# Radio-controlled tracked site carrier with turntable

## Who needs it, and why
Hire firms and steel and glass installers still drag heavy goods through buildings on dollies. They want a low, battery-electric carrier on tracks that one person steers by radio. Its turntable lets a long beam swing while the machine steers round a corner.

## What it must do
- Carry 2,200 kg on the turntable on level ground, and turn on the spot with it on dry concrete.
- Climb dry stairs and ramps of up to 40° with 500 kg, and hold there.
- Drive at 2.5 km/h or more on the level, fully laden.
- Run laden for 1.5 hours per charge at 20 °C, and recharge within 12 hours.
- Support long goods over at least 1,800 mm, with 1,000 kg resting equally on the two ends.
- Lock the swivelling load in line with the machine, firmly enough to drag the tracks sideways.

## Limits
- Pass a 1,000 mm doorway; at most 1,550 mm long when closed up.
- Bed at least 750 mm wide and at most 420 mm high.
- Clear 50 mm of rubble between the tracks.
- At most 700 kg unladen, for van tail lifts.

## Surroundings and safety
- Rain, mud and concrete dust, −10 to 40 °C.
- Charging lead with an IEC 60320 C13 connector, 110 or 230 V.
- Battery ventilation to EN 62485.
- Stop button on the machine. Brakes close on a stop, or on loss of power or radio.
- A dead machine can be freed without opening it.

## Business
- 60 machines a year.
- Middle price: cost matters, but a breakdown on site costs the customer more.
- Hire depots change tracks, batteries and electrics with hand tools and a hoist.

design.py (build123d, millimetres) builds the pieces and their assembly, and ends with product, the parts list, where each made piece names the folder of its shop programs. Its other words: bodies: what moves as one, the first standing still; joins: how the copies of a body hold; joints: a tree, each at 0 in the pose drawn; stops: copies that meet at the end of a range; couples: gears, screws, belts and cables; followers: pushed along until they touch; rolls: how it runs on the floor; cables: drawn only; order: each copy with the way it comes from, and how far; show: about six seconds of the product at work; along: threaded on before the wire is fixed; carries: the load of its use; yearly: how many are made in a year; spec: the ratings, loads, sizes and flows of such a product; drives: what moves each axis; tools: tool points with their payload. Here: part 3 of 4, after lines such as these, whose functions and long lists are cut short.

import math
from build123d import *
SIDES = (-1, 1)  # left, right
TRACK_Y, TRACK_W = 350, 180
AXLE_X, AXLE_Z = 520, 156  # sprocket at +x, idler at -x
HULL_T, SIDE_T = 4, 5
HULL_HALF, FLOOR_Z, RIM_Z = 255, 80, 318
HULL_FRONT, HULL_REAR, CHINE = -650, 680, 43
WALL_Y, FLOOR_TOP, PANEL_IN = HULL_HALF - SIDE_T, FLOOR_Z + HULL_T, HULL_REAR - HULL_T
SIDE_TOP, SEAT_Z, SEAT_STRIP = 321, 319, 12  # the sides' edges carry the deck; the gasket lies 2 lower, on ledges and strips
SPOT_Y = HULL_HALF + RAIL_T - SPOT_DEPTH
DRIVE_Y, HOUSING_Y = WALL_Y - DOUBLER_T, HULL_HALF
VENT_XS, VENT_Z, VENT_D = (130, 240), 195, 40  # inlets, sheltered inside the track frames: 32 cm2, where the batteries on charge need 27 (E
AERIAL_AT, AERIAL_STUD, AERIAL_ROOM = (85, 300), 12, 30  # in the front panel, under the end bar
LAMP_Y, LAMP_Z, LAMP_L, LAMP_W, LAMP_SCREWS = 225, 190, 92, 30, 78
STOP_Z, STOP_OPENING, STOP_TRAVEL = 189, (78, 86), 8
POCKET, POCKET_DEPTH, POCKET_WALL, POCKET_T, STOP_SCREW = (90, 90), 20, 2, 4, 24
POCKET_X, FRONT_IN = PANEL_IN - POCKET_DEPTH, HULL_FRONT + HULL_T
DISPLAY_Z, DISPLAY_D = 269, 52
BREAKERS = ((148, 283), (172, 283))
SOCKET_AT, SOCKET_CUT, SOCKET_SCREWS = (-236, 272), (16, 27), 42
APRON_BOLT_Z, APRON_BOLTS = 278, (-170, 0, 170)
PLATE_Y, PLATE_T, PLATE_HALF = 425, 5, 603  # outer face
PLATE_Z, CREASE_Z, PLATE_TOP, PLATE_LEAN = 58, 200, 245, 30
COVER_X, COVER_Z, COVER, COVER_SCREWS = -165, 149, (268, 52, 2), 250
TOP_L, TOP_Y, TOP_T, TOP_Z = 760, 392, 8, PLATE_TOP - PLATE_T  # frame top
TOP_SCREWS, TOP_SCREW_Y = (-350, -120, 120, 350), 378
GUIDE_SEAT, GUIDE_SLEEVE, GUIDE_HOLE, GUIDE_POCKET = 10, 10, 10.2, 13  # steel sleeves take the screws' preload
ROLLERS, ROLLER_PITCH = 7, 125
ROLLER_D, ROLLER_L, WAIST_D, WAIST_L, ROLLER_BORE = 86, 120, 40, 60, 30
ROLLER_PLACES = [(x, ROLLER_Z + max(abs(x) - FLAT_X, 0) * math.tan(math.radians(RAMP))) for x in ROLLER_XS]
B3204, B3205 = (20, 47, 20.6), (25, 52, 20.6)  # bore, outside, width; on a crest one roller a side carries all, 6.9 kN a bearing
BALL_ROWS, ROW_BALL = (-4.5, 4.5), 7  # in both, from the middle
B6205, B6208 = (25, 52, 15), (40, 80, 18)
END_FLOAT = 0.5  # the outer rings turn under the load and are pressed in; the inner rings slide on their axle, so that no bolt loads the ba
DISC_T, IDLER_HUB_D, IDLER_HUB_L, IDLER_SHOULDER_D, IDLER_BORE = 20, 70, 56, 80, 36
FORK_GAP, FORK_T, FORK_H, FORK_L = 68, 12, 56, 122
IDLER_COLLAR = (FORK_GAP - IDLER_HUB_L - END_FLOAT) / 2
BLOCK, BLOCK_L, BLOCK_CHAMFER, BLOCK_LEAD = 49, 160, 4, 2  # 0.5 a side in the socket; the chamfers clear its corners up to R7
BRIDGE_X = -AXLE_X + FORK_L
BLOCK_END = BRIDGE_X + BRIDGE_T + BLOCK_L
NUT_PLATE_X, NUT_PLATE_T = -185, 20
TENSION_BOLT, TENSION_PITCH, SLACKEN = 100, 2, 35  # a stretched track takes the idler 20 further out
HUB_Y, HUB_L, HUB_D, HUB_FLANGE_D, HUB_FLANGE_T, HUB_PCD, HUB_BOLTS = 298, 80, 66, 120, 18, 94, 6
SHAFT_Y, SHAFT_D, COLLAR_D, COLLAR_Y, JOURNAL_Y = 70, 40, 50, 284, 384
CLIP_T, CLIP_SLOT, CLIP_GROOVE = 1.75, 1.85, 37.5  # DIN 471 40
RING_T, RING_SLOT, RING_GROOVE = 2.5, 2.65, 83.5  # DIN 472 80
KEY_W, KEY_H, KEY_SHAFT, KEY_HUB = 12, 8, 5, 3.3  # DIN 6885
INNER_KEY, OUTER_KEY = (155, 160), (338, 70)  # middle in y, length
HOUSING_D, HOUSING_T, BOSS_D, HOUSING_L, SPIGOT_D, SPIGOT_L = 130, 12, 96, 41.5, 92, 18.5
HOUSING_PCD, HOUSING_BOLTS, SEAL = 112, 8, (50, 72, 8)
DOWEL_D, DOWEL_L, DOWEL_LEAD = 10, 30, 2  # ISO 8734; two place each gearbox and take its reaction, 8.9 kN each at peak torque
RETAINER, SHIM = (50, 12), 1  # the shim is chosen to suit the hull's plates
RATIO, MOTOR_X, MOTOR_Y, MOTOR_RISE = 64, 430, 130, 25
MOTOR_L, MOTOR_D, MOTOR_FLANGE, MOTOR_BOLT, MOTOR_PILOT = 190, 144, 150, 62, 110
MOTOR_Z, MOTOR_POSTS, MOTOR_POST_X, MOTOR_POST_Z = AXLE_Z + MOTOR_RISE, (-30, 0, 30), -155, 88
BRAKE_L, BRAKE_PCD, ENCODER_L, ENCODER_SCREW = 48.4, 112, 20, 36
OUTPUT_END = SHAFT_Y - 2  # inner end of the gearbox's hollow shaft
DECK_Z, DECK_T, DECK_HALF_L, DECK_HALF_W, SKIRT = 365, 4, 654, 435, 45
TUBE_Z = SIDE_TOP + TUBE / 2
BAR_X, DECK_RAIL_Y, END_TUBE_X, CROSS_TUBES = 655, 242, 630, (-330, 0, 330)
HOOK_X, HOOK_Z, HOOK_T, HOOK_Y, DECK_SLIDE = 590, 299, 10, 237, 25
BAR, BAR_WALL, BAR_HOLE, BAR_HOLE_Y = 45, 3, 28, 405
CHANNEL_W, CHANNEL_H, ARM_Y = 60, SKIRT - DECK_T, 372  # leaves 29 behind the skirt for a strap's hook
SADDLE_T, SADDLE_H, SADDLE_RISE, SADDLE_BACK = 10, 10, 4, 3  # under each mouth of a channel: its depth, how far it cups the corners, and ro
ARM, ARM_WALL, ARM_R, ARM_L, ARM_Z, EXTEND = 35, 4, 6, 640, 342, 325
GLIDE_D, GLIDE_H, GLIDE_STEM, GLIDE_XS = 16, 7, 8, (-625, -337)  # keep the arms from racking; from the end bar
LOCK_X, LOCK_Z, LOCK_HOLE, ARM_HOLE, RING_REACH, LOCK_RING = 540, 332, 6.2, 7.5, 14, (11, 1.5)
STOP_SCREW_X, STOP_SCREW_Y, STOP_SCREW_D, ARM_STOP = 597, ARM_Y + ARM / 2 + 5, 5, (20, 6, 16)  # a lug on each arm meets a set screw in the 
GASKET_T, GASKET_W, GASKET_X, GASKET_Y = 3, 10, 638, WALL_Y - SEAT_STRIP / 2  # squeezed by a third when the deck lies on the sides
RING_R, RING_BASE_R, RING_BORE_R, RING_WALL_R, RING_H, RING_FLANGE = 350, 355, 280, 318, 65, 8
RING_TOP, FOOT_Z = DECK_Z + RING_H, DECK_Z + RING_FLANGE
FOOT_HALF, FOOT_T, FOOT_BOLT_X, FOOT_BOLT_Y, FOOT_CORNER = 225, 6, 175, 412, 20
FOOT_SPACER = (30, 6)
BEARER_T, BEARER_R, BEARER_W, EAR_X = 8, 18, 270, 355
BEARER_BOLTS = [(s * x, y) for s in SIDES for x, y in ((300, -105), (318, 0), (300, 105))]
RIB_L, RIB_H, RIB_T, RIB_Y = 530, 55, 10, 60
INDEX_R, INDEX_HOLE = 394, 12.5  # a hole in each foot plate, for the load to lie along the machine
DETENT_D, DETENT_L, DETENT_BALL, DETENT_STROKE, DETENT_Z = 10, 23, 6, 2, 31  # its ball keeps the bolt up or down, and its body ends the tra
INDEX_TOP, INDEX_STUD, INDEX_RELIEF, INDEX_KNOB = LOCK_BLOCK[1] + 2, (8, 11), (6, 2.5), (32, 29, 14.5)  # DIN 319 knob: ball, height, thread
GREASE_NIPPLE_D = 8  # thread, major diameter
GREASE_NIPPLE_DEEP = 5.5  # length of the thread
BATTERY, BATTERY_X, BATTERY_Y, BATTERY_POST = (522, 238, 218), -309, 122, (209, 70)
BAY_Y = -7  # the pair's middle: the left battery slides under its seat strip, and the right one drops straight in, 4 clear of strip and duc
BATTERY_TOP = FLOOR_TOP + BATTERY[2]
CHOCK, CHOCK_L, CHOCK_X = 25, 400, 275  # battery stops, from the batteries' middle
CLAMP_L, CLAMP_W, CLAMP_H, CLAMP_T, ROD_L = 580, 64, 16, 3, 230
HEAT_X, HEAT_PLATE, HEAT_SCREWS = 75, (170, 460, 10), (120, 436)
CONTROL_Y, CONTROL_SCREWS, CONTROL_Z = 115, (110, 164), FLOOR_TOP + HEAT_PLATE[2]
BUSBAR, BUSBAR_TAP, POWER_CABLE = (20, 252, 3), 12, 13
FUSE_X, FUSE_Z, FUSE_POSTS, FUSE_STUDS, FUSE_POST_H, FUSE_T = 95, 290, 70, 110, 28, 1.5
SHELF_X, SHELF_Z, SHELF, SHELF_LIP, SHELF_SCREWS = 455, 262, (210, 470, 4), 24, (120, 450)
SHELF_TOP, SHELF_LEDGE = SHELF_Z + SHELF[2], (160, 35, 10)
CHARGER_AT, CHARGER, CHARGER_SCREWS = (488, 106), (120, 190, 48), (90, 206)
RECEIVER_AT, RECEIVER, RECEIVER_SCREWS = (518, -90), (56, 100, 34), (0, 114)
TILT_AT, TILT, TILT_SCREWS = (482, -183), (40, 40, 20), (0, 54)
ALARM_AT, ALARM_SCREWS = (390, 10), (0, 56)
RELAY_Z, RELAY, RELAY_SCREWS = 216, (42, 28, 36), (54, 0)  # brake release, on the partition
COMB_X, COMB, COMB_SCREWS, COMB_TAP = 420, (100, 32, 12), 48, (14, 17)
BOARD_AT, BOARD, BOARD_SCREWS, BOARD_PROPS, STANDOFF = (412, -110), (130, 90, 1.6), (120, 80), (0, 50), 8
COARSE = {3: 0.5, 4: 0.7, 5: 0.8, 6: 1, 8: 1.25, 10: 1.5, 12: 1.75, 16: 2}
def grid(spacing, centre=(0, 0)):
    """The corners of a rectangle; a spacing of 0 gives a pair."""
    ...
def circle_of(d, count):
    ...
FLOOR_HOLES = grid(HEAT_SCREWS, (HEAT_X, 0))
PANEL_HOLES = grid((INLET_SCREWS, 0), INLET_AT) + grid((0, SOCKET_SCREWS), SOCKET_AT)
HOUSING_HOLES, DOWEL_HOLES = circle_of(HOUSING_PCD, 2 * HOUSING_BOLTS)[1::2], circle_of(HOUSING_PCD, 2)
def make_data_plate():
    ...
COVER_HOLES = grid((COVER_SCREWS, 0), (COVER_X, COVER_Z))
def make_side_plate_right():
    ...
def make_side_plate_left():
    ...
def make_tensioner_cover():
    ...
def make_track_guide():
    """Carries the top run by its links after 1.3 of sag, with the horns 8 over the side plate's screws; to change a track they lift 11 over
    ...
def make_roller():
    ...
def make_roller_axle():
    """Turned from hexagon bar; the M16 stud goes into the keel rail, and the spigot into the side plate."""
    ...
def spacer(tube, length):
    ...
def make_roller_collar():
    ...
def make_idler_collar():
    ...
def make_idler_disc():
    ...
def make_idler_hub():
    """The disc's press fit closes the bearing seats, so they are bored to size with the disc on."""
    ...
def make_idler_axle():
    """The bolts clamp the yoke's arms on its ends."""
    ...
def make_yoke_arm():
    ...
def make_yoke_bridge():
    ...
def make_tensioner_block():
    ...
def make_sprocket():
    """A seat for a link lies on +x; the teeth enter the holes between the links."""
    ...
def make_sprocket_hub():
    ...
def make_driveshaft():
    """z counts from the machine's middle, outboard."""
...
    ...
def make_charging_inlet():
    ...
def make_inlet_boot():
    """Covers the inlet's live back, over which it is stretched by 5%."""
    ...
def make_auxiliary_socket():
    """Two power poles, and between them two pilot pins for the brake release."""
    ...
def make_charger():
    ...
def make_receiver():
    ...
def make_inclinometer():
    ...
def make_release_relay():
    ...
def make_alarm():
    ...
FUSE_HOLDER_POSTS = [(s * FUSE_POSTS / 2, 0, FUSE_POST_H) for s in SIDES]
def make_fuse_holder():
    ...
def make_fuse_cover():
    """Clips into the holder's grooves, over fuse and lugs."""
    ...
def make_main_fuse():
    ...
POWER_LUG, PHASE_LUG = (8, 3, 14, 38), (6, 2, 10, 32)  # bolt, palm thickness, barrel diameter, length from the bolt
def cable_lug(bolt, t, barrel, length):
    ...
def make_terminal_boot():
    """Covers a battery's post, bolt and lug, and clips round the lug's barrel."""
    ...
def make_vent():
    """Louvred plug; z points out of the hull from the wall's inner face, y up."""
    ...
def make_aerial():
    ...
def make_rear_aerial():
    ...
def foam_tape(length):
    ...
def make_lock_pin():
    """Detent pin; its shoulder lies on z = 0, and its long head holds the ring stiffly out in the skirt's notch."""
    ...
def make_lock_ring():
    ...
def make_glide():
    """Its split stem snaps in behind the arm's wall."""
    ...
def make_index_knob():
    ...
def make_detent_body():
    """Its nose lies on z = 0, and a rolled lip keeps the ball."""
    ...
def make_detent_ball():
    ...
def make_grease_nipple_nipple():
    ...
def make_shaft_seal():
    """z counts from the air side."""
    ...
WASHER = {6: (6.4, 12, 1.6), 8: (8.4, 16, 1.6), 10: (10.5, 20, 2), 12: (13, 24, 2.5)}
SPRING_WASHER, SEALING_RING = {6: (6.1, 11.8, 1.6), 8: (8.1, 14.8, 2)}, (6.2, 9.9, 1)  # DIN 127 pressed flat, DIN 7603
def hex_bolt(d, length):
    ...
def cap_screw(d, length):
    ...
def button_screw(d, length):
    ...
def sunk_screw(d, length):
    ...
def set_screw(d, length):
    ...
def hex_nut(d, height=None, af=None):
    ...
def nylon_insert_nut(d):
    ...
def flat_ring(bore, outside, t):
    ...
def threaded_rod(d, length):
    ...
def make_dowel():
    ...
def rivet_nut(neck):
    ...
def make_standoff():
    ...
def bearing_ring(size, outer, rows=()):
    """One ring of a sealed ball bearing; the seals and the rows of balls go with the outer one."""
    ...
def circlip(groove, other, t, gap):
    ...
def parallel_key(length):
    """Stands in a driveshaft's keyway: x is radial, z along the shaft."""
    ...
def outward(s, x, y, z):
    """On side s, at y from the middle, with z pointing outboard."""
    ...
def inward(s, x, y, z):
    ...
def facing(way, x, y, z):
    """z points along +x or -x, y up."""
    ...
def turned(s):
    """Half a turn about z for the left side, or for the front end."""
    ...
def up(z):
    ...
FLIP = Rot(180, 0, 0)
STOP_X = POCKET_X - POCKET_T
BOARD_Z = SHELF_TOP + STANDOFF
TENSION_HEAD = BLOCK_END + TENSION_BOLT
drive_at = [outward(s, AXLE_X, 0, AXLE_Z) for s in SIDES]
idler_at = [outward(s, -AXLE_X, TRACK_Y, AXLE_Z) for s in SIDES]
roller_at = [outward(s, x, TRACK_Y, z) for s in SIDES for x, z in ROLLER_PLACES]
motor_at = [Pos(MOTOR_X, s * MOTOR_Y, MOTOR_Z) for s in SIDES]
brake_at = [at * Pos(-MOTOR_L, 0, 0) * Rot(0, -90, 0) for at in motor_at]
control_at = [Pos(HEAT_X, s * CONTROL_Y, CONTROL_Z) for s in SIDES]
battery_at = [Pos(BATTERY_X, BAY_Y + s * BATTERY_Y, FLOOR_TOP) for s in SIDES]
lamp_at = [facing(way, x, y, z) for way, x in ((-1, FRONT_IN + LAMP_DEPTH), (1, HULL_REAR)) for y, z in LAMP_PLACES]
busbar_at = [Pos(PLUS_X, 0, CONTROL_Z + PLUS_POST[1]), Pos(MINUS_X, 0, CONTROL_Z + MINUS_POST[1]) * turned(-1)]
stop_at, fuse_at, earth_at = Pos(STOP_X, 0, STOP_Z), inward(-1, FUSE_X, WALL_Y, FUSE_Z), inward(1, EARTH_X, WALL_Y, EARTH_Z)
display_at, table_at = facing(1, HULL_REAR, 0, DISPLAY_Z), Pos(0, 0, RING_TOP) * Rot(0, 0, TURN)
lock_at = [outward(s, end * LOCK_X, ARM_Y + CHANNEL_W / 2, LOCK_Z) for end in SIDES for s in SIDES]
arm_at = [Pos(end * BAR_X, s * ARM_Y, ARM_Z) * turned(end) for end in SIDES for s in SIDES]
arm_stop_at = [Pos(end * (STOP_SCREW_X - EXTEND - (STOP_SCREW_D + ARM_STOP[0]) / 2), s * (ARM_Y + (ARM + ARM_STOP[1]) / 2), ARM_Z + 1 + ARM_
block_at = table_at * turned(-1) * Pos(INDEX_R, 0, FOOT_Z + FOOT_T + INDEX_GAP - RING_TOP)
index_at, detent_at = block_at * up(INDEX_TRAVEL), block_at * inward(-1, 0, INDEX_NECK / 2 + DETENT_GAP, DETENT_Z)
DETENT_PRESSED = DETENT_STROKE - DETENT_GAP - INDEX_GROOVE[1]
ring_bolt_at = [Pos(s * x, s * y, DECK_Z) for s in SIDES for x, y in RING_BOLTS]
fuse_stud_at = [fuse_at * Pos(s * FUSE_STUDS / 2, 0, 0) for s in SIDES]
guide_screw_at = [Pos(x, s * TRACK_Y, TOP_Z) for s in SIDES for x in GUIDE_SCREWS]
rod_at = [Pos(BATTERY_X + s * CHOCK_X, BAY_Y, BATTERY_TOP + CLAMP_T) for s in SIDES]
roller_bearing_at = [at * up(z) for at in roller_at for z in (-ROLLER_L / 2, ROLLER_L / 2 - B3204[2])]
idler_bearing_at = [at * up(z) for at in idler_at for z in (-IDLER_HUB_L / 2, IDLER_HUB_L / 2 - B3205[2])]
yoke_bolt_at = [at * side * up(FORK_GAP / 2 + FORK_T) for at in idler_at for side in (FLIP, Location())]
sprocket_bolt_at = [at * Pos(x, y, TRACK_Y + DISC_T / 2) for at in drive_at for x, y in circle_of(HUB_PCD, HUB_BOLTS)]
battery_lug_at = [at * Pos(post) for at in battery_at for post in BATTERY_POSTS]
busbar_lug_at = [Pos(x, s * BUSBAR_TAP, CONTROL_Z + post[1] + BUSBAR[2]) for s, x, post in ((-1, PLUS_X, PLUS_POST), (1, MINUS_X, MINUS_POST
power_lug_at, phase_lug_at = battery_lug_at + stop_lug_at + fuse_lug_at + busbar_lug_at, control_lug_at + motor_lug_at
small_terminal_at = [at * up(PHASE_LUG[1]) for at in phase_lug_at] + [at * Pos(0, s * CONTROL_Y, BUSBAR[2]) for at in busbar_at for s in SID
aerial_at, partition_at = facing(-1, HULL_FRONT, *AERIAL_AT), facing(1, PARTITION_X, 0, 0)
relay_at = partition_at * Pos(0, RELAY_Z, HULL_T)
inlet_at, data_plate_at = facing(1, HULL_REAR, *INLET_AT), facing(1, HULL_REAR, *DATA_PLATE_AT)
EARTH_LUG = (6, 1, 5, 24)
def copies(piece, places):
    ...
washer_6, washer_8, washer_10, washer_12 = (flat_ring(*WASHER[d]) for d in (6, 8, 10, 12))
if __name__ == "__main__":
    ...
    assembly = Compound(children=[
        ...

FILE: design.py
        *copies(make_vent(), [Pos(x, s * WALL_Y, VENT_Z) * Rot(0, 0, 90 + 90 * s) * Rot(90, 0, 0) for s in SIDES for x in VENT_XS]),  # Vent
        aerial_at * make_aerial(),  # Aerial-1
        aerial_at * up(-HULL_T) * FLIP * hex_nut(AERIAL_STUD, 6),  # Aerial nut-1

        *copies(make_dowel(), [at * Pos(x, y, HOUSING_Y - DOWEL_L) for at in drive_at for x, y in DOWEL_HOLES]),  # Gearbox dowel
        Pos(AXLE_X, -DRIVE_Y, AXLE_Z) * make_gearbox_left(),  # Gearbox case left-1
        Pos(AXLE_X, DRIVE_Y, AXLE_Z) * make_gearbox_right(),  # Gearbox case right-1
        *copies(make_gearbox_output(), drive_at),  # Gearbox output
        *copies(make_gearbox_pinion(), motor_at),  # Gearbox pinion
        *copies(make_motor_stator(), motor_at),  # Motor stator
        *copies(make_motor_rotor(), motor_at),  # Motor rotor
        *copies(cap_screw(8, 25), [at * facing(-1, -12, y, z) for at in motor_at for y, z in grid((2 * MOTOR_BOLT, 2 * MOTOR_BOLT))]),  # Motor screw
        *copies(make_brake_disc(), brake_at),  # Brake disc
        *copies(make_brake_body(), brake_at),  # Brake body
        *copies(cap_screw(6, 60), [at * Pos(x, y, BRAKE_L) for at in brake_at for x, y in circle_of(BRAKE_PCD, 3)]),  # Brake screw
        *copies(make_encoder_ring(), [at * up(BRAKE_L) for at in brake_at]),  # Encoder ring
        *copies(make_encoder_head(), [at * up(BRAKE_L) for at in brake_at]),  # Encoder head
        *copies(cap_screw(4, 10), [at * Pos(0, s * ENCODER_SCREW, BRAKE_L + 4) for at in brake_at for s in SIDES]),  # Encoder screw
        *copies(make_bearing_housing(), [at * up(HOUSING_Y) for at in drive_at]),  # Bearing housing
        *copies(bearing_ring(B6208, False), [at * up(COLLAR_Y - B6208[2]) for at in drive_at]),  # Main bearing inner
        *copies(bearing_ring(B6208, True), [at * up(COLLAR_Y - B6208[2]) for at in drive_at]),  # Main bearing outer
        *copies(circlip(RING_GROOVE, 69.5, RING_T, 10), [at * up(COLLAR_Y - B6208[2] - RING_T) for at in drive_at]),  # Housing circlip
        *copies(flat_ring(SHAFT_D + 0.1, COLLAR_D, SHIM), [at * up(COLLAR_Y - B6208[2] - SHIM) for at in drive_at]),  # Shaft shim
        *copies(make_shaft_seal(), [at * up(HOUSING_Y + HOUSING_L) * FLIP for at in drive_at]),  # Shaft seal
        *copies(cap_screw(8, 40), [at * Pos(x, y, HOUSING_Y + HOUSING_T) for at in drive_at for x, y in HOUSING_HOLES]),  # Gearbox screw
        *copies(make_driveshaft(), drive_at),  # Driveshaft
        *copies(parallel_key(INNER_KEY[1]), [at * Pos(SHAFT_D / 2 - KEY_SHAFT, 0, INNER_KEY[0]) for at in drive_at]),  # Gearbox key
        *copies(parallel_key(OUTER_KEY[1]), [at * Pos(SHAFT_D / 2 - KEY_SHAFT, 0, OUTER_KEY[0]) for at in drive_at]),  # Hub key
        *copies(make_shaft_retainer(), [at * up(OUTPUT_END) * FLIP for at in drive_at]),  # Shaft retainer
        *copies(hex_bolt(10, 30), [at * up(OUTPUT_END - RETAINER[1]) * FLIP for at in drive_at]),  # Retainer bolt
        *copies(make_sprocket_hub(), [at * up(HUB_Y) for at in drive_at]),  # Sprocket hub
        *copies(make_sprocket(), [at * up(TRACK_Y - DISC_T / 2) for at in drive_at]),  # Sprocket
        *copies(washer_12, sprocket_bolt_at),  # Sprocket washer
        *copies(hex_bolt(12, 40), [at * up(WASHER[12][2]) for at in sprocket_bolt_at]),  # Sprocket bolt
        *copies(circlip(CLIP_GROOVE, 46.3, CLIP_T, 5.6), [at * up(HUB_Y + HUB_L) for at in drive_at]),  # Hub circlip
        *copies(bearing_ring(B6205, False), [at * up(JOURNAL_Y) for at in drive_at]),  # Cup bearing inner
        *copies(bearing_ring(B6205, True), [at * up(JOURNAL_Y) for at in drive_at]),  # Cup bearing outer
        *copies(make_bearing_cup(), [at * up(JOURNAL_Y) for at in drive_at]),  # Bearing cup
        *copies(washer_12, [at * up(PLATE_Y) for at in drive_at]),  # Cup washer
        *copies(hex_bolt(12, 25), [at * up(PLATE_Y + WASHER[12][2]) for at in drive_at]),  # Cup bolt

        *copies(make_roller_axle(), [at * up(SPOT_Y - TRACK_Y) for at in roller_at]),  # Roller axle

        *copies(make_roller(), roller_at),  # Roller
        *copies(bearing_ring(B3204, False, BALL_ROWS), roller_bearing_at),  # Roller bearing inner
        *copies(bearing_ring(B3204, True, BALL_ROWS), roller_bearing_at),  # Roller bearing outer
        *copies(make_roller_collar(), [at * up(ROLLER_L / 2 + END_FLOAT) for at in roller_at]),  # Roller collar
        *copies(washer_10, [at * up(PLATE_Y - TRACK_Y) for at in roller_at]),  # Roller washer
        *copies(hex_bolt(10, 20), [at * up(PLATE_Y - TRACK_Y + WASHER[10][2]) for at in roller_at]),  # Roller bolt

        *copies(make_idler_hub(), idler_at),  # Idler hub
        *copies(make_idler_disc(), [at * up(-DISC_T / 2) for at in idler_at]),  # Idler disc
        *copies(bearing_ring(B3205, False, BALL_ROWS), idler_bearing_at),  # Idler bearing inner
        *copies(bearing_ring(B3205, True, BALL_ROWS), idler_bearing_at),  # Idler bearing outer
        *copies(make_idler_collar(), [at * up(z) for at in idler_at for z in (-FORK_GAP / 2, FORK_GAP / 2 - IDLER_COLLAR)]),  # Idler collar
        *copies(make_idler_axle(), idler_at),  # Idler axle
        *copies(make_yoke_arm(), [at * up(z) for at in idler_at for z in (-FORK_GAP / 2 - FORK_T, FORK_GAP / 2)]),  # Yoke arm
        *copies(make_yoke_bridge(), [facing(1, BRIDGE_X, s * TRACK_Y, AXLE_Z) for s in SIDES]),  # Yoke bridge
        *copies(make_tensioner_block(), [Pos(BLOCK_END - BLOCK_L, s * TRACK_Y, AXLE_Z) for s in SIDES]),  # Tensioner block
        *copies(washer_12, yoke_bolt_at),  # Yoke washer
        *copies(hex_bolt(12, 30), [at * up(WASHER[12][2]) for at in yoke_bolt_at]),  # Yoke bolt
        *copies(hex_bolt(16, TENSION_BOLT), [facing(1, TENSION_HEAD, s * TRACK_Y, AXLE_Z) for s in SIDES]),  # Tension bolt
        *copies(hex_nut(16), [facing(1, NUT_PLATE_X + NUT_PLATE_T, s * TRACK_Y, AXLE_Z) for s in SIDES]),  # Lock nut

        Location() * make_side_plate_left(),  # Side plate left-1
        Location() * make_side_plate_right(),  # Side plate right-1
        *copies(button_screw(8, 16), [Pos(x, s * TOP_SCREW_Y, PLATE_TOP) for s in SIDES for x in TOP_SCREWS]),  # Plate screw
        *copies(make_tensioner_cover(), [outward(s, COVER_X, PLATE_Y, COVER_Z) for s in SIDES]),  # Tensioner cover
        *copies(button_screw(5, 8), [outward(s, x, PLATE_Y + COVER[2], z) for s in SIDES for x, z in COVER_HOLES]),  # Cover screw
        *copies(make_track_guide(), [Pos(0, s * TRACK_Y, TOP_Z) for s in SIDES]),  # Track guide
        *copies(spacer((GUIDE_SLEEVE, WASHER[6][0]), GUIDE_SEAT), guide_screw_at),  # Guide sleeve
        *copies(washer_6, [at * up(GUIDE_SEAT) for at in guide_screw_at]),  # Guide washer
        *copies(button_screw(6, 20), [at * up(GUIDE_SEAT + WASHER[6][2]) for at in guide_screw_at]),  # Guide screw
        *copies(make_track(), [Pos(0, s * TRACK_Y, AXLE_Z) for s in SIDES]),  # Track

        *copies(make_lamp_base(), lamp_at),  # Lamp base
        *copies(make_lamp_lens(), lamp_at),  # Lamp lens
        *copies(button_screw(4, 8), [at * Pos(0, s * LAMP_SCREWS / 2, 4) for at in lamp_at for s in SIDES]),  # Lamp screw
        stop_at * make_stop_contactor(),  # Stop contactor-1
        stop_at * make_stop_plunger(),  # Stop plunger-1
        stop_at * make_stop_knob(),  # Stop knob-1
        *copies(button_screw(5, 12), [facing(1, POCKET_X, 0, STOP_Z + s * STOP_SCREW) for s in SIDES]),  # Contactor screw
        display_at * make_display(),  # Display-1
        display_at * make_display_screen(),  # Display screen-1
        display_at * up(-HULL_T) * FLIP * make_display_nut(),  # Display nut-1
        facing(1, HULL_REAR, *BREAKERS[0]) * make_breaker(),  # Control breaker-1
        facing(1, HULL_REAR, *BREAKERS[1]) * make_breaker(),  # Socket breaker-1
        *copies(hex_nut(10, 5), [facing(1, HULL_REAR, *at) for at in BREAKERS]),  # Breaker nut
        inlet_at * make_charging_inlet(),  # Charging inlet-1
        inlet_at * make_inlet_boot(),  # Inlet boot-1
        facing(1, HULL_REAR, *SOCKET_AT) * Rot(0, 0, 90) * make_auxiliary_socket(),  # Auxiliary socket-1
        *copies(sunk_screw(3, 8), [facing(1, HULL_REAR + 3, *at) for at in PANEL_HOLES]),  # Socket screw
        data_plate_at * make_data_plate(),  # Data plate-1
        data_plate_at * make_rear_aerial(),  # Rear aerial-1

        Pos(HEAT_X, 0, FLOOR_TOP) * make_heat_plate(),  # Heat plate-1
        *copies(flat_ring(*SEALING_RING), [Pos(x, y, FLOOR_Z) * FLIP for x, y in FLOOR_HOLES]),  # Floor seal
        *copies(button_screw(6, 12), [Pos(x, y, FLOOR_Z - SEALING_RING[2]) * FLIP for x, y in FLOOR_HOLES]),  # Floor screw
        *copies(make_controller(), control_at),  # Controller
        *copies(cap_screw(6, 16), [Pos(HEAT_X + x, y, CONTROL_Z + 8) for x, y in CONTROL_HOLES]),  # Controller screw
        relay_at * make_release_relay(),  # Release relay-1
        *copies(cap_screw(4, 8), [relay_at * Pos(x, y, 4) for x, y in grid(RELAY_SCREWS)]),  # Relay screw
        fuse_at * make_fuse_holder(),  # Fuse holder-1
        fuse_at * up(FUSE_POST_H) * make_main_fuse(),  # Main fuse-1
        fuse_at * make_fuse_cover(),  # Fuse cover-1
        earth_at * up(1) * cable_lug(*EARTH_LUG),  # Earth lug-1
        *copies(washer_6, [at * up(6) for at in fuse_stud_at]),  # Stud washer
        *copies(hex_nut(6), [at * up(6 + WASHER[6][2]) for at in fuse_stud_at] + [earth_at * up(2 + SPRING_WASHER[6][2])]),  # Stud nut
        *copies(make_busbar(), busbar_at),  # Busbar
        *copies(cable_lug(*POWER_LUG), power_lug_at),  # Power lug
        *copies(flat_ring(*SPRING_WASHER[8]), [at * up(POWER_LUG[1]) for at in power_lug_at]),  # Terminal washer
        *copies(hex_bolt(8, 16), [at * up(POWER_LUG[1] + SPRING_WASHER[8][2]) for at in power_lug_at]),  # Terminal bolt
        *copies(hex_nut(8), [at * up(-BUSBAR[2]) * FLIP for at in busbar_lug_at]),  # Busbar nut
        *copies(cable_lug(*PHASE_LUG), phase_lug_at),  # Phase lug
        *copies(flat_ring(*SPRING_WASHER[6]), small_terminal_at + [earth_at * up(2)]),  # Small terminal washer
        *copies(hex_bolt(6, 12), [at * up(SPRING_WASHER[6][2]) for at in small_terminal_at]),  # Small terminal bolt
        Pos(SHELF_X, 0, SHELF_Z) * make_shelf(),  # Shelf-1
        *copies(cap_screw(6, 12), [Pos(x, y, SHELF_TOP) for x, y in grid(SHELF_SCREWS, (SHELF_X, 0))]),  # Shelf screw
        facing(1, COMB_X - COMB[2] / 2, 0, SHELF_Z) * make_cable_comb(),  # Cable comb-1
        *copies(cap_screw(4, 16), [Pos(COMB_X, s * COMB_SCREWS / 2, SHELF_TOP) for s in SIDES]),  # Comb screw
        Pos(*CHARGER_AT, SHELF_TOP) * make_charger(),  # Charger-1
        Pos(*RECEIVER_AT, SHELF_TOP) * make_receiver(),  # Receiver-1
        Pos(*TILT_AT, SHELF_TOP) * make_inclinometer(),  # Inclinometer-1
        Pos(*ALARM_AT, SHELF_TOP) * make_alarm(),  # Alarm-1
        *copies(cap_screw(4, 8), [Pos(x, y, SHELF_TOP + 4) for x, y in UNIT_SCREWS]),  # Unit screw
        *copies(make_standoff(), [Pos(x, y, SHELF_TOP) for x, y in BOARD_POSTS]),  # Standoff
        Pos(*BOARD_AT, BOARD_Z) * Rot(0, 0, 90) * make_interface_board(),  # Interface board-1
        *copies(cap_screw(3, 6), [Pos(x, y, BOARD_Z + BOARD[2]) for x, y in BOARD_POSTS]),  # Board screw
        *copies(make_battery(), battery_at),  # Battery
        *copies(threaded_rod(8, ROD_L), [at * up(14) for at in rod_at]),  # Clamp rod
        Pos(BATTERY_X, BAY_Y, BATTERY_TOP) * make_battery_clamp(),  # Battery clamp-1
        *copies(washer_8, rod_at),  # Clamp washer
        *copies(nylon_insert_nut(8), [at * up(WASHER[8][2]) for at in rod_at]),  # Clamp nut
        *copies(make_terminal_boot(), battery_lug_at),  # Terminal boot

        *copies(foam_tape(2 * GASKET_X + GASKET_W), [Pos(0, s * GASKET_Y, SEAT_Z) for s in SIDES]),  # Side gasket
        *copies(foam_tape(2 * GASKET_Y - GASKET_W), [Pos(s * GASKET_X, 0, SEAT_Z) * Rot(0, 0, 90) for s in SIDES]),  # End gasket
        Location() * make_deck_plate(),  # Deck plate-1
        *copies(make_guide_tube(), [Pos(0, s * ARM_Y, CHANNEL_Z) for s in SIDES]),  # Guide tube
        *copies(make_guide_saddle(), [facing(-end, end * (BAR_X - SADDLE_BACK), s * ARM_Y, CHANNEL_Z) for s in SIDES for end in SIDES]),  # Guide saddle
        *copies(make_deck_end_tube(), [Pos(s * END_TUBE_X, 0, TUBE_Z) * Rot(0, 0, 90 * s) for s in SIDES]),  # Deck end tube
        *copies(make_deck_rail(), [Pos(0, s * DECK_RAIL_Y, TUBE_Z) for s in SIDES]),  # Deck rail
        *copies(make_deck_cross_tube(), [Pos(x, 0, TUBE_Z) * Rot(0, 0, 90) for x in CROSS_TUBES]),  # Deck cross tube
        facing(-1, HULL_FRONT, 0, 0) * make_deck_apron(),  # Deck apron-1
        *copies(make_deck_hook(), [inward(1, 0, y, 0) for y in (HOOK_T - HOOK_Y, HOOK_Y)]),  # Deck hook
        *copies(rivet_nut(12.5), [Pos(x, y, DECK_Z) for x, y in FOOT_BOLTS]),  # Rivet nut
        *copies(washer_10, [facing(-1, HULL_FRONT - DECK_T, y, APRON_BOLT_Z) for y in APRON_BOLTS]),  # Apron washer
        *copies(hex_bolt(10, 20), [facing(-1, HULL_FRONT - DECK_T - WASHER[10][2], y, APRON_BOLT_Z) for y in APRON_BOLTS]),  # Apron bolt
        *copies(make_end_bar(), [Pos(end * (BAR_X + BAR / 2), 0, BAR_Z) * Rot(0, 0, 90 * end) for end in SIDES]),  # End bar
        *copies(make_extension_arm(), arm_at),  # Extension arm
        *copies(make_arm_stop(), arm_stop_at),  # Arm stop
        *copies(make_glide(), [at * outward(s, x, ARM / 2, 0) for at in arm_at for s in SIDES for x in GLIDE_XS]),  # Arm glide
        *copies(set_screw(STOP_SCREW_D, 12), [Pos(x, y, DECK_Z) for x, y in STOP_SCREW_PLACES]),  # Arm stop screw
        *copies(make_lock_pin(), lock_at),  # Lock pin
        *copies(make_lock_ring(), [at * up(RING_REACH + LOCK_RING[0]) * Rot(90, 0, 0) for at in lock_at]),  # Lock ring

        Pos(0, 0, DECK_Z) * make_turntable_base(),  # Turntable base-1
        table_at * up(-RING_H) * make_turntable_ring(),  # Turntable ring-1
        up(DECK_Z) * NIPPLE_SEAT * make_grease_nipple_nipple(),  # Grease nipple-1
        *copies(make_foot_plate(), [Pos(0, 0, FOOT_Z) * turned(s) for s in SIDES]),  # Foot plate
        *copies(sunk_screw(10, 30), [at * FLIP for at in ring_bolt_at]),  # Ring screw
        *copies(nylon_insert_nut(10), [at * up(RING_FLANGE + FOOT_T) for at in ring_bolt_at]),  # Ring nut
        *copies(make_foot_spacer(), [Pos(x, y, FOOT_Z - FOOT_SPACER[1]) for x, y in FOOT_BOLTS]),  # Foot spacer
        *copies(washer_10, [Pos(x, y, FOOT_Z + FOOT_T) for x, y in FOOT_BOLTS]),  # Foot washer
        *copies(hex_bolt(10, 40), [Pos(x, y, FOOT_Z + FOOT_T + WASHER[10][2]) for x, y in FOOT_BOLTS]),  # Foot bolt
        table_at * make_bearer(),  # Bearer-1
        *copies(make_bearer_rib(), [table_at * outward(-1, 0, s * RIB_Y - RIB_T / 2, 0) for s in SIDES]),  # Bearer rib
        table_at * up(BEARER_T) * make_bearer_pad(),  # Bearer pad-1
        block_at * facing(1, EAR_X - INDEX_R, 0, 0) * make_lock_bracket(),  # Lock bracket-1
        block_at * make_lock_block(),  # Lock block-1
        index_at * make_index_pin(),  # Index pin-1
        index_at * up(INDEX_TOP) * make_index_knob(),  # Index knob-1
        detent_at * make_detent_body(),  # Detent body-1
        detent_at * up(-DETENT_PRESSED) * make_detent_ball(),  # Detent ball-1
        *copies(hex_bolt(10, 30), [table_at * Pos(x, y, BEARER_T) for x, y in BEARER_BOLTS]),  # Bearer bolt
        *copies(nylon_insert_nut(10), [table_at * Pos(x, y, -RING_FLANGE) * FLIP for x, y in BEARER_BOLTS]),  # Bearer nut
    ])


# ---------------------------------------------------------------- product

def each(piece, numbers):
    """Names of copies: the first so many, or those numbered."""
    return [f"{piece}-{k}" for k in (range(1, numbers + 1) if isinstance(numbers, int) else numbers)]


def share(k, count, *pieces):
    """The k-th set of count copies of each piece."""
    return [name for piece in pieces for name in each(piece, range((k - 1) * count + 1, k * count + 1))]


def thread(d, start, way, depth, male=False, pitch=None):
    return {"male": male, "d": d, "pitch": pitch or COARSE[d], "from": list(start), "to": [a + depth * w for a, w in zip(start, way)]}


def made(material, finish, *names, **more):
    return {name: {"folder": name.lower().replace(" ", "_"), "material": material, "finish": finish, **more} for name in names}


def standard(size, *names, **more):
    return {name: {"bought": size, **more} for name in names}


def unit(name, material, finish, grams, threads=()):
    return {"bought": name, "material": material, "finish": finish, "grams": grams, **({"threads": list(threads)} if threads else {})}


X, Y, Z, BACK, LEFT, BELOW = (1, 0, 0), (0, 1, 0), (0, 0, 1), (-1, 0, 0), (0, -1, 0), (0, 0, -1)
S235, S355, C45, ALLOY = "mild steel S235", "structural steel S355", "steel C45", "alloy steel 42CrMo4"
RED, GREY, BLACK, ZINC = "#b3141c paint", "#5d666b paint", "black paint", "zinc steel"
GEARBOX = "sealed right-angle hypoid and planetary gearbox 64:1, hollow shaft 40, 1100 N m peak"
MOTOR = "sealed AC induction traction motor 24 V 1.7 kW, 5.4 N m at 3000 rpm, 17 N m peak, 4000 rpm top, with temperature sensor"
BRAKE = "spring-applied brake 23 N m, 24 V 30 W, bore 19, 128 x 48.4"
ENCODER = "magnetic shaft encoder 64 pulses, 2 channels, bore 12"
BALL_RACE = "ball-race turntable bearing 700 x 65, greased, 30 kN working load"
STOP = "emergency stop switch and line contactor 24 V 250 A, latching, with auxiliary contact and minus link"
LAMP = "amber four-LED warning lamp 24 V 4 W, IP67"
DISPLAY = "round CAN display 52 mm 24 V 1 W: battery, hours, fault codes"
PIN = "detent pin 6 x 60 with fixed ring handle, hardened stainless 17-4PH"
DETENT = "ball plunger M10 x 23, socket, steel, 20 to 40 N"
ROLLER_BEARING = "double-row angular contact ball bearing 3204-2RS, 20 x 47 x 20.6, 12 kN static"
IDLER_BEARING = "double-row angular contact ball bearing 3205-2RS, 25 x 52 x 20.6, 14 kN static"


def gearbox_threads(s):
    return ([thread(8, (x, 0, z), (0, -s, 0), 17) for x, z in HOUSING_HOLES]
            + [thread(8, (MOTOR_X - AXLE_X, y, z), X, 17) for y, z in grid((2 * MOTOR_BOLT, 2 * MOTOR_BOLT), (s * (MOTOR_Y - DRIVE_Y), MOTOR_RISE))])


pieces = {
    **made(S235, RED, "Battery stop", threads=[thread(8, (0, 0, 0), Z, CHOCK)]),
    **made(S355, RED, "Nut plate", threads=[thread(16, (0, 0, 0), Z, NUT_PLATE_T)]),
    **made(S235, RED, "Hull belly", "Hull side left", "Hull side right", "Hull ledge", "Hull partition", "Seat strip", "Skid", "Shelf ledge", "Side plate left", "Side plate right", "Tensioner cover"),
    **made(S355, RED, "Drive doubler", "Keel rail", "Bulkhead", "Idler socket", "Frame top", "Bearer", "Bearer rib"),
    **made(S235, BLACK, "Stop pocket", "Stop plate"),
    **made(S235, GREY, "Deck plate", "Deck apron", "Arm stop"),
    **made(S355, GREY, "Guide tube", "Deck end tube", "Deck rail", "Deck cross tube", "Deck hook", "End bar", "Extension arm"),
    **made(S235, ZINC, "Foot plate", "Foot spacer", "Shelf", "Battery clamp"),
    **made(S355, ZINC, "Yoke arm", "Yoke bridge", "Tensioner block", "Shaft retainer", "Roller collar", "Idler collar"),
    **made(C45, BLACK, "Roller"),
    **made(C45, ZINC, "Idler hub", "Idler axle", "Bearing housing", "Bearing cup"),
    **made(ALLOY, ZINC, "Roller axle", "Sprocket hub"),
    **made(ALLOY, "steel", "Driveshaft"),
    **made("wear steel 450 HB", BLACK, "Sprocket", "Idler disc"),
    **made("HDPE", "black plastic", "Track guide"),
    **made("rubber EPDM", "black rubber", "Bearer pad"),
    **made("acetal (POM)", "black plastic", "Cable comb"),
    **made("aluminium 5052-H32", "aluminium", "Heat plate"),
    **made("PC", "#9a9da0 plastic", "Data plate"),
    **made("copper", "copper", "Busbar"),
    **made("FR4", "green", "Interface board"),
    **made(S235, RED, "Lamp pocket", "Lamp plate", "Cable duct"),
    **made(S355, RED, "Lock bracket", "Lock block", "Line eye"),
    **made(ALLOY, ZINC, "Index pin"),
    **made(S355, GREY, "Guide saddle"),
    "Track": unit("endless rubber track 180 x 80 x 36, steel links and cords", "rubber", "black rubber", 23000),
    "Gearbox case left": unit(GEARBOX, "aluminium", "dark grey paint", 6500, gearbox_threads(-1)),
    "Gearbox case right": unit(GEARBOX, "aluminium", "dark grey paint", 6500, gearbox_threads(1)),
    "Gearbox output": unit(GEARBOX, "case-hardening steel 16MnCr5", "steel", 4700),
    "Gearbox pinion": unit(GEARBOX, "case-hardening steel 16MnCr5", "steel", 350),
    "Motor stator": unit(MOTOR, "steel", "aluminium", 11500, [thread(6, (-MOTOR_L, y, z), X, 15) for z, y in circle_of(BRAKE_PCD, 3)] + [thread(6, (MOTOR_POST_X, y, MOTOR_POST_Z), BELOW, 13) for y in MOTOR_POSTS]),
    "Motor rotor": unit(MOTOR, "steel", "steel", 5200),
    "Brake body": unit(BRAKE, S235, ZINC, 2350, [thread(4, (0, s * ENCODER_SCREW, BRAKE_L), BELOW, 9) for s in SIDES]),
    "Brake disc": unit(BRAKE, "steel", "black", 255),
    "Encoder head": unit(ENCODER, "PA6", "black plastic", 60),
    "Encoder ring": unit(ENCODER, "steel", "steel", 35),
    "Main bearing inner": unit("ball bearing 6208-2RS, 40 x 80 x 18", "bearing steel 100Cr6", "steel", 130),
    "Main bearing outer": unit("ball bearing 6208-2RS, 40 x 80 x 18", "bearing steel 100Cr6", "steel", 240),
    "Roller bearing inner": unit(ROLLER_BEARING, "bearing steel 100Cr6", "steel", 55),
    "Roller bearing outer": unit(ROLLER_BEARING, "bearing steel 100Cr6", "steel", 110),
    "Idler bearing inner": unit(IDLER_BEARING, "bearing steel 100Cr6", "steel", 62),
    "Idler bearing outer": unit(IDLER_BEARING, "bearing steel 100Cr6", "steel", 120),
    "Cup bearing inner": unit("ball bearing 6205-2RS, 25 x 52 x 15", "bearing steel 100Cr6", "steel", 45),
    "Cup bearing outer": unit("ball bearing 6205-2RS, 25 x 52 x 15", "bearing steel 100Cr6", "steel", 85),
    "Housing circlip": {**unit("internal circlip DIN472 80 x 2.5", "spring steel", "blackened steel", 22), "flexible": True},
    "Hub circlip": {**unit("external circlip DIN471 40 x 1.75", "spring steel", "blackened steel", 6), "flexible": True},
    "Shaft seal": unit("rotary shaft seal 50 x 72 x 8, type AS, nbr", "rubber", "black rubber", 37),
    "Gearbox key": unit("parallel key DIN6885 A 12 x 8 x 160", C45, "steel", 119),
    "Hub key": unit("parallel key DIN6885 A 12 x 8 x 70, heat-treated", ALLOY, "steel", 51),
    "Gearbox dowel": unit("hardened dowel pin 10 m6 x 30, steel, ISO 8734", "hardened steel, 60 HRC", "ground steel", 18.5),
    "Turntable base": unit(BALL_RACE, "steel", BLACK, 10700, [thread(GREASE_NIPPLE_D, NIPPLE_SEAT.position, -Plane(NIPPLE_SEAT).z_dir, GREASE_NIPPLE_DEEP + 2, pitch=1)]),
    "Turntable ring": unit(BALL_RACE, "steel", BLACK, 19000),
    "Grease nipple": unit("grease nipple M8x1, DIN 71412 A, straight", ZINC, ZINC, 4.4, [thread(GREASE_NIPPLE_D, (0, 0, 0), BELOW, GREASE_NIPPLE_DEEP, male=True, pitch=1)]),
    "Index knob": unit("ball knob DIN 319 C32, M8, black", "phenolic plastic", "black plastic", 22.5, [thread(INDEX_STUD[0], (0, 0, 0), Z, INDEX_KNOB[2])]),
    "Detent body": unit(DETENT, "mild steel", "blackened steel", 10.8, [thread(DETENT_D, (0, 0, 0), BELOW, DETENT_L, male=True)]),
    "Detent ball": unit(DETENT, "hardened steel", "hardened steel", 0.9),
    "Battery": unit("AGM lead battery 12 V 200 Ah, 522 x 238 x 218, M8 terminals", "PP", "dark grey plastic", 57000, [thread(8, post, BELOW, 13) for post in BATTERY_POSTS]),
    "Controller": unit("AC motor controller 24 V 275 A with brake and contactor outputs, encoder input and CAN", "aluminium", "#2d4f86 plastic", 1700, [thread(6, post, BELOW, 13) for post in CONTROL_POSTS]),
    "Stop contactor": unit(STOP, "PA6-GF30 V0", "black plastic", 1100, [thread(8, post, BELOW, 13) for post in STOP_UNIT_POSTS] + [thread(5, (0, 0, s * STOP_SCREW), BACK, 11) for s in SIDES]),
    "Stop plunger": unit(STOP, "steel", ZINC, 30, [thread(8, (22, 0, 0), X, 10, male=True)]),
    "Stop knob": unit("red mushroom knob 58 mm, M8", "PA6", "#e02020 plastic", 35, [thread(8, (22, 0, 0), X, 12)]),
    "Lamp base": unit(LAMP, "aluminium", BLACK, 45),
    "Lamp lens": unit(LAMP, "PC", "#ffae2a plastic", 18),
    "Display": unit(DISPLAY, "PC", "black plastic", 90, [thread(DISPLAY_D, (0, 0, 0), BELOW, 42, male=True, pitch=1.5)]),
    "Display screen": unit(DISPLAY, "PC", "#b4b8ff plastic", 2),
    "Display nut": unit("panel nut M52 x 1.5", "PA6", "black plastic", 5, [thread(DISPLAY_D, (0, 0, 0), Z, 8, pitch=1.5)]),
    "Control breaker": unit("thermal circuit breaker 10 A 32 V, push to reset", "PA6", "white plastic", 15, [thread(10, (0, 0, -HULL_T), Z, 11, male=True, pitch=0.75)]),
    "Socket breaker": unit("thermal circuit breaker 15 A 32 V, push to reset", "PA6", "white plastic", 15, [thread(10, (0, 0, -HULL_T), Z, 11, male=True, pitch=0.75)]),
    "Charging inlet": unit("IEC appliance inlet C14, 10 A, screwed", "PA6", "black plastic", 12),
    "Inlet boot": unit("insulating rubber boot for an IEC C14 inlet", "rubber", "black rubber", 13),
    "Auxiliary socket": unit("panel socket 24 V, keyed, two poles of 15 A and two pilot pins of 5 A", "PA6", "black plastic", 14),
    "Fuse holder": unit("bolt-down fuse holder 300 A, M8", "PA6-GF30 V0", "black plastic", 130, [thread(8, post, BELOW, 15) for post in FUSE_HOLDER_POSTS]),
    "Main fuse": unit("bolt-down fuse 250 A 32 V", "copper", "tin", 35),
    "Fuse cover": unit("clip-on cover for a bolt-down fuse holder", "PC V0", "black plastic", 27),

    "Terminal boot": unit("rubber battery terminal boot for a 50 mm2 lug", "rubber", "black rubber", 6),
    "Charger": unit("sealed battery charger 110-230 V to 24 V 20 A, fused, with drive inhibit contact", "aluminium", "aluminium", 1900),
    "Receiver": unit("radio control receiver 24 V 2 W, CAN, two aerial inputs, two monitored stop relays 6 A in series", "ABS", "#e0b020 plastic", 220),
    "Release relay": unit("flange-mount power relay, coil 24 V 1.5 W, four changeover contacts 10 A", "PC", "black plastic", 70),
    "Inclinometer": unit("two-axis inclinometer sensor 24 V 0.5 W, CAN", "PA6", "black plastic", 60),
    "Alarm": unit("motion alarm sounder 24 V 1 W", "ABS", "black plastic", 30),
    "Power lug": unit("crimp cable lug 50 mm2, M8", "copper", "tin", 24),
    "Phase lug": unit("crimp cable lug 25 mm2, M6", "copper", "tin", 10),
    "Earth lug": unit("ring terminal 1.5 mm2, M6", "copper", "tin", 2),
    "Side gasket": unit("self-adhesive soft EPDM foam tape 10 x 3, cut to length", "foam", "black rubber", 5),
    "End gasket": unit("self-adhesive soft EPDM foam tape 10 x 3, cut to length", "foam", "black rubber", 2),
    "Vent": unit("louvred snap-in vent with filter gauze for a 40 mm hole, 8 cm2 free", "TPE", "black rubber", 7),
    "Aerial": unit("sealed puck aerial 2.4 GHz, M12 stud, with coaxial lead", "ABS", "black plastic", 15, [thread(AERIAL_STUD, (0, 0, 0), BELOW, 13, male=True, pitch=1)]),
    "Rear aerial": unit("flat self-adhesive aerial 2.4 GHz, 47 x 17, with coaxial lead", "PET", "black plastic", 1.5),
    "Shaft shim": unit("shim ring 40 x 50 x 1, steel, DIN 988", "steel", "steel", 5.5),
    "Floor seal": unit("copper sealing washer DIN 7603 A 6 x 10 x 1", "copper", "copper", 0.4),
    "Terminal washer": unit("spring lock washer M8, DIN 127 B, 8.1 x 14.8 x 2", ZINC, ZINC, 1.7),
    "Small terminal washer": unit("spring lock washer M6, DIN 127 B, 6.1 x 11.8 x 1.6", ZINC, ZINC, 0.9),
    "Wading plug": unit("rubber blanking plug 20 mm", "rubber", "black rubber", 4),
    "Lock pin": unit(PIN, "stainless steel 17-4PH, hardened to 40 HRC", "stainless steel", 20),
    "Lock ring": unit(PIN, "stainless steel 304", "stainless steel", 3.9),
    "Arm glide": unit("acetal snap-in glide button, head 16 x 7, for an 8 mm hole in a 4 mm wall", "acetal (POM)", "black plastic", 2.1),
    "Weld nut": unit("blind hexagon weld nut M10 x 16", S235, RED, 23, [thread(10, (0, 0, 0), Z, 13)]),
    "Guide sleeve": unit("compression limiter bush 6.4 x 10 x 10, steel", S235, ZINC, 3.6),
    "Wall stud": unit("weld stud M6 x 16, ISO 13918 PT", S235, "copper plated steel", 3, [thread(6, (0, 0, 2), Z, 14, male=True)]),
    "Rivet nut": unit("blind rivet nut M10, flat head, sheet 3.5-6, steel", ZINC, ZINC, 11.4, [thread(10, (0, 0, -12.5), BELOW, 10)]),
    "Standoff": unit("male-female board pillar M3 x 8 + 6, 5.5 across flats, brass", "brass C360", "brass", 1.7, [thread(3, (0, 0, 0), BELOW, 6, male=True), thread(3, (0, 0, STANDOFF), BELOW, 6)]),
    **standard("ISO4017 M6x12", "Small terminal bolt"),
    **standard("ISO4017 M8x16", "Terminal bolt"),
    **standard("ISO4017 M10x20", "Apron bolt", "Roller bolt"),
    **standard("ISO4017 M10x30", "Retainer bolt", "Bearer bolt"),
    **standard("ISO4017 M10x40", "Foot bolt"),
    **standard("ISO4017 M12x25", "Cup bolt"),
    **standard("ISO4017 M12x30", "Yoke bolt"),
    **standard("ISO4017 M12x40", "Sprocket bolt"),
    **standard(f"ISO4017 M16x{TENSION_BOLT}", "Tension bolt"),
    **standard("ISO4762 M3x6", "Board screw"),
    **standard("ISO4762 M4x8", "Unit screw", "Relay screw"),
    **standard("ISO4762 M4x10", "Encoder screw"),
    **standard("ISO4762 M4x16", "Comb screw"),
    **standard("ISO4762 M6x12", "Shelf screw"),
    **standard("ISO4762 M6x16", "Controller screw"),
    **standard("ISO7380 M6x20", "Guide screw"),
    **standard("ISO4762 M6x60", "Brake screw"),
    **standard("ISO4762 M8x25", "Motor screw"),
    **standard("ISO4762 M8x40", "Gearbox screw"),
    **standard("ISO7380 M4x8", "Lamp screw"),
    **standard("ISO7380 M5x8", "Cover screw"),
    **standard("ISO7380 M5x12", "Contactor screw"),
    **standard("ISO7380 M6x12", "Floor screw"),
    **standard("ISO7380 M8x16", "Plate screw"),
    **standard("ISO10642 M3x8", "Socket screw"),
    **standard("ISO10642 M10x30", "Ring screw"),
    **standard("ISO4026 M5x12", "Arm stop screw", finish="blackened steel"),
    **standard(f"ROD M8x{ROD_L}", "Clamp rod"),
    **standard("ISO4032 M6", "Stud nut"),
    **standard("ISO4032 M8", "Busbar nut"),
    **standard("ISO7040 M8", "Clamp nut"),
    **standard("ISO7040 M10", "Ring nut", "Bearer nut"),
    **standard("ISO4032 M16", "Lock nut"),
    **standard("ISO4035 M10x0.75", "Breaker nut"),
    **standard("ISO4035 M12x1", "Aerial nut"),
    **standard("ISO7089 M6", "Stud washer", "Guide washer"),
    **standard("ISO7089 M8", "Clamp washer"),
    **standard("ISO7089 M10", "Roller washer", "Apron washer", "Foot washer"),
    **standard("ISO7089 M12", "Sprocket washer", "Cup washer", "Yoke washer"),
}

bodies, joints, couples, stops, drives, joins = {"hull": ["Hull belly-1"]}, [], [], [], [], []


def moving(name, members, kind, at, axis, on="hull", **more):
    bodies[name] = members
    joints.append({"name": name, "type": kind, "on": on, "moves": name, "at": list(at), "axis": list(axis), **more})


def join(how, first, *others):
    joins.extend([first, other, how] for other in others)


def put(names, way=Z, travel=400):
    return {"put": [names] if isinstance(names, str) else list(names), "from": list(way), "travel": travel}


def led(names, *path):
    """Brought in along several straight moves, given from its place outward."""
    return {"put": [names] if isinstance(names, str) else list(names), "path": [list(move) for move in path]}


def group(name, first, *steps):
    return {"group": name, "steps": [{"put": [first] if isinstance(first, str) else first}, *steps]}


def rings(bearing, k):
    return [f"{bearing} bearing inner-{k}", f"{bearing} bearing outer-{k}"]


LIFT, BOLT_TURNS, PIN_PULL = (0, 0, 300), 360 * SLACKEN / TENSION_PITCH, CHANNEL_W + 8
TERMINAL = ("Power lug", "Terminal washer", "Terminal bolt")
HANDS = [(1, -1, "left"), (2, 1, "right")]

# The hull is MIG-welded in a jig, and the notches between ledges and sides are filled and dressed; the studs are capacitor-discharge welded.
# The axles' seats on each keel rail are then milled in one clamping, parallel to the drive seat.
# One jig, clamped on all these seats, guides the drive seat's drills and reamer, and the taps of keel rail and frame top. The seats are masked from the paint.
# The side plates' spigot holes are reamed from the same jig, and are masked with the seats of shoulders and washers.
# Screws with no lock nut or spring washer go in with medium thread locker, which also seals those that pass through the hull.
# Bearing housings, stop contactor and the parts in the panels are bedded on sealant, which is not drawn
join("weld", "Hull belly-1", "Hull side left-1", "Hull side right-1", "Stop pocket-1", *each("Hull ledge", 2), *each("Skid", 2), *each("Line eye", 2), *each("Battery stop", 2), *each("Weld nut", 3))
join("weld", "Hull partition-1", "Hull belly-1", "Hull side left-1", "Hull side right-1")
join("weld", "Stop pocket-1", "Stop plate-1")
join("weld", "Hull side left-1", *each("Wall stud", 2))
join("weld", "Hull side right-1", "Wall stud-3", "Cable duct-1")
join("snap", "Hull belly-1", *each("Wading plug", 2))
join("glue", "Data plate-1", "Hull belly-1", "Rear aerial-1")
join("press", "Charging inlet-1", "Inlet boot-1")
join("snap", "Fuse holder-1", "Fuse cover-1")
join("glue", "Display-1", "Display screen-1")
order = [{"put": ["Hull belly-1"]}, put(each("Skid", 2) + each("Line eye", 2), BELOW, 60), put(each("Battery stop", 2)), put("Hull partition-1"), put(each("Weld nut", 3), X, 60),
         group("pocket", "Stop plate-1", put("Stop pocket-1", X, 60)), led("@pocket", (-20, 0, 0), LIFT)]
for k, s, hand in HANDS:
    out, wall = (0, s, 0), f"Hull side {hand}-1"
    join("weld", wall, *share(k, 1, "Keel rail", "Shelf ledge", "Nut plate", "Frame top", "Drive doubler", "Seat strip"), *share(k, 3, "Bulkhead"))
    join("weld", "Hull belly-1", f"Drive doubler-{k}")
    join("weld", f"Lamp pocket-{k}", "Hull belly-1", f"Lamp plate-{k}")
    join("weld", f"Keel rail-{k}", f"Nut plate-{k}", *share(k, 3, "Bulkhead"))
    join("snap", wall, *share(k, 2, "Vent"))
    join("weld", f"Idler socket-{k}", f"Nut plate-{k}", f"Bulkhead-{3 * k - 2}")
    join("weld", f"Frame top-{k}", f"Nut plate-{k}", *share(k, 3, "Bulkhead"))
    order += [group(f"{hand} lamp pocket", f"Lamp plate-{k}", put(f"Lamp pocket-{k}", BACK, 30)), led(f"@{hand} lamp pocket", (15, 0, 0), LIFT),
              group(f"{hand} socket", f"Nut plate-{k}", put(f"Idler socket-{k}", BACK, 60), put(f"Bulkhead-{3 * k - 2}", BACK, 80)),
              group(f"{hand} frame", wall, put(f"Keel rail-{k}", out, 60), put(f"@{hand} socket", out, 200), put(share(k, 3, "Bulkhead")[1:], out, 200), put(f"Frame top-{k}", out, 200),
                    put([*share(k, 1, "Shelf ledge", "Drive doubler", "Seat strip"), *(each("Wall stud", 2) if s < 0 else ["Wall stud-3", "Cable duct-1"])], (0, -s, 0), 60)),
              put(f"@{hand} frame", out, 200)]
order += [put(each("Hull ledge", 2), Z, 60), put(each("Wading plug", 2), BELOW, 40),
          *[led(share(k, 2, "Vent"), (0, -25 * s, 0), LIFT) for k, s, _ in HANDS],
          put("Aerial-1", BACK, 60), led("Aerial nut-1", (60, 0, 0), LIFT)]

for k, s, hand in HANDS:
    out, inboard, track, y = (0, s, 0), (0, -s, 0), f"{hand} track", s * TRACK_Y
    moving(track, share(k, 1, "Sprocket", "Sprocket hub", "Driveshaft", "Gearbox output", "Gearbox key", "Hub key", "Shaft retainer", "Retainer bolt", "Shaft shim", "Hub circlip", "Main bearing inner", "Cup bearing inner")
           + share(k, HUB_BOLTS, "Sprocket washer", "Sprocket bolt"), "hinge", (AXLE_X, y, AXLE_Z), Y)
    moving(f"{hand} rotor", share(k, 1, "Motor rotor", "Gearbox pinion", "Brake disc", "Encoder ring"), "hinge", (MOTOR_X, s * MOTOR_Y, MOTOR_Z), X)
    couples.append({"follows": f"{hand} rotor", "drive": track, "ratio": s * RATIO, "between": share(k, 1, "Gearbox pinion", "Gearbox output"), "unit": True})
    # At 92% efficiency; 3 km/h at the motor's top speed. With 2,200 kg, turning on the spot on dry concrete (friction 0.9) asks 750 N m for some seconds,
    drives.append({"joint": track, "by": share(k, 1, "Motor stator", "Motor rotor"), "rated": 315, "peak": 1000, "speed": 375, "brake": True})
    join("press", f"Driveshaft-{k}", *share(k, 1, "Main bearing inner", "Cup bearing inner"))
    join("press", f"Driveshaft-{k}", *share(k, 1, "Gearbox key", "Hub key"))  # tapped into their keyways, drawn size for size
    join("press", f"Driveshaft-{k}", f"Sprocket hub-{k}")  # warmed to 160 C and shrunk on: the fit carries the peak torque, so that the key isn't hammered
    join("press", f"Drive doubler-{k}", *share(k, 2, "Gearbox dowel"))
    join("press", f"Bearing housing-{k}", f"Shaft seal-{k}")
    join("press", f"Motor rotor-{k}", f"Gearbox pinion-{k}")  # a keyed transition fit; the gearbox's own bearings hold the pinion
    join("glue", f"Motor rotor-{k}", f"Encoder ring-{k}")  # retaining compound
    order += [
        group(f"{hand} motor", share(k, 1, "Motor stator", "Motor rotor"), put(f"Brake disc-{k}", BACK, 100), put(f"Brake body-{k}", BACK, 100), put(share(k, 3, "Brake screw"), BACK, 100),
              put(share(k, 1, "Encoder ring", "Encoder head"), BACK, 60), put(share(k, 2, "Encoder screw"), BACK, 40)),
        group(f"{hand} drive", [f"Gearbox case {hand}-1", *share(k, 1, "Gearbox output", "Gearbox pinion")], put(f"@{hand} motor", BACK, 60), put(share(k, 4, "Motor screw"), BACK, 300)),
        put(share(k, 2, "Gearbox dowel"), out, 200), led(f"@{hand} drive", (0, -54 * s, 0), LIFT),
        group(f"{hand} housing", f"Bearing housing-{k}", put(rings("Main", k), inboard, 60), put(f"Housing circlip-{k}", inboard, 40), put(f"Shaft seal-{k}", out, 30)),
        group(f"{hand} shaft", f"Driveshaft-{k}", put(f"@{hand} housing", inboard, 260), put(f"Shaft shim-{k}", inboard, 220), put(share(k, 1, "Gearbox key", "Hub key"), X, 30)),
        put(f"@{hand} shaft", out, 400), put(share(k, HOUSING_BOLTS, "Gearbox screw"), out, 200),
        led(f"Shaft retainer-{k}", (0, -25 * s, 0), LIFT), led(f"Retainer bolt-{k}", (0, -40 * s, 0), LIFT),
        put(f"Sprocket hub-{k}", out, 200), put(share(k, ROLLERS, "Roller axle"), out, 200)]

    for n in range((k - 1) * ROLLERS + 1, k * ROLLERS + 1):
        x, z = ROLLER_PLACES[(n - 1) % ROLLERS]
        moving(f"roller {n}", [f"Roller-{n}", *share(n, 2, "Roller bearing outer")], "hinge", (x, y, z), Y)
        couples.append({"follows": f"roller {n}", "drive": track, "between": [f"Roller-{n}", f"Sprocket-{k}"], "belt": f"Track-{k}"})
        join("press", f"Roller-{n}", *share(n, 2, "Roller bearing outer"))
        order.append(group(f"roller {n}", f"Roller-{n}", put(rings("Roller", 2 * n - 1), inboard, 30), put(rings("Roller", 2 * n), out, 30)))
        with_sprocket = [f"Sprocket-{k}"] if n == k * ROLLERS else []  # its teeth stand in the last roller's waist
        order.append(put([f"@roller {n}", *with_sprocket], out, 200))

    moving(f"{hand} tension bolt", share(k, 1, "Tension bolt", "Lock nut"), "screw", (TENSION_HEAD, y, AXLE_Z), X, pitch=TENSION_PITCH,
           range=[0, 360 * (NUT_PLATE_X + NUT_PLATE_T - BLOCK_END) / TENSION_PITCH], comes_out=True, holds_by=share(k, 1, "Lock nut", "Nut plate"))
    moving(f"{hand} tensioner", share(k, 1, "Tensioner block", "Yoke bridge", "Idler axle") + share(k, 2, "Yoke arm", "Yoke washer", "Yoke bolt", "Idler collar", "Idler bearing inner"),
           "slide", (BLOCK_END, y, AXLE_Z), X, range=[0, SLACKEN], after={f"{hand} tension bolt": BOLT_TURNS})
    stops += [{"joint": f"{hand} tensioner", "at": 0, "between": share(k, 1, "Idler disc", "Track")},
              {"joint": f"{hand} tensioner", "at": SLACKEN, "between": share(k, 1, "Tensioner block", "Tension bolt")}]
    moving(f"{hand} idler", share(k, 1, "Idler disc", "Idler hub") + share(k, 2, "Idler bearing outer"), "hinge", (-AXLE_X, y, AXLE_Z), Y, on=f"{hand} tensioner")
    couples.append({"follows": f"{hand} idler", "drive": track, "between": share(k, 1, "Idler disc", "Sprocket"), "belt": f"Track-{k}"})
    join("press", f"Idler hub-{k}", f"Idler disc-{k}", *share(k, 2, "Idler bearing outer"))
    join("weld", f"Yoke bridge-{k}", f"Tensioner block-{k}", *share(k, 2, "Yoke arm"))
    order += [
        put(share(k, HUB_BOLTS, "Sprocket washer"), out, 60), put(share(k, HUB_BOLTS, "Sprocket bolt"), out, 80), put(share(k, ROLLERS, "Roller collar"), out, 40),
        put(f"Hub circlip-{k}", out, 60), put(rings("Cup", k), out, 60), put(f"Bearing cup-{k}", out, 60),
        group(f"{hand} adjuster", f"Tension bolt-{k}", put(f"Lock nut-{k}", BACK, 120)), led(f"@{hand} adjuster", (90, 0, 0), (0, 120 * s, 0)),
        group(f"{hand} idler", f"Idler hub-{k}", put(f"Idler disc-{k}", out, 60), put(rings("Idler", 2 * k - 1), inboard, 30), put(rings("Idler", 2 * k), out, 30),
              put(f"Idler axle-{k}", out, 90), put(f"Idler collar-{2 * k - 1}", inboard, 20), put(f"Idler collar-{2 * k}", out, 20)),
        group(f"{hand} yoke", f"Yoke bridge-{k}", put(f"Tensioner block-{k}", X, 40), put(share(k, 2, "Yoke arm"), BACK, 40), put(f"@{hand} idler", BACK, 200),
              put(f"Yoke washer-{2 * k - 1}", inboard, 20), put(f"Yoke bolt-{2 * k - 1}", inboard, 50), put(f"Yoke washer-{2 * k}", out, 20), put(f"Yoke bolt-{2 * k}", out, 50)),
        put(f"@{hand} yoke", BACK, 450),
        put(f"Side plate {hand}-1", out, 120),  # hung on the spigots of cup and roller axles, and then bolted
        put(share(k, ROLLERS, "Roller washer") + [f"Cup washer-{k}"], out, 20), put(share(k, ROLLERS, "Roller bolt") + [f"Cup bolt-{k}"], out, 50), put(share(k, 4, "Plate screw"), Z, 100),
        put(f"Track guide-{k}", Z, 100), *[put(share(k, 3, name), Z, 100) for name in ("Guide sleeve", "Guide washer", "Guide screw")],
        {"put": [f"Track-{k}"], "in_place": "wound"},  # hooked over the sprocket, then slid over the slackened idler: its horns lift 12 in 14 of headroom and take 39 of the 70 of slack
        put(f"Tensioner cover-{k}", out, 30), put(share(k, 2, "Cover screw"), out, 30)]

moving("stop button", ["Stop plunger-1", "Stop knob-1"], "slide", (STOP_X, 0, STOP_Z), BACK, range=[0, STOP_TRAVEL], holds_by=["Stop plunger-1", "Stop contactor-1"])
stops += [{"joint": "stop button", "at": at, "between": ["Stop plunger-1", "Stop contactor-1"]} for at in (0, STOP_TRAVEL)]
for n in range(1, 5):
    order += [put(share(n, 1, "Lamp base", "Lamp lens"), BACK if n < 3 else X, 60), put(share(n, 2, "Lamp screw"), BACK if n < 3 else X, 60)]
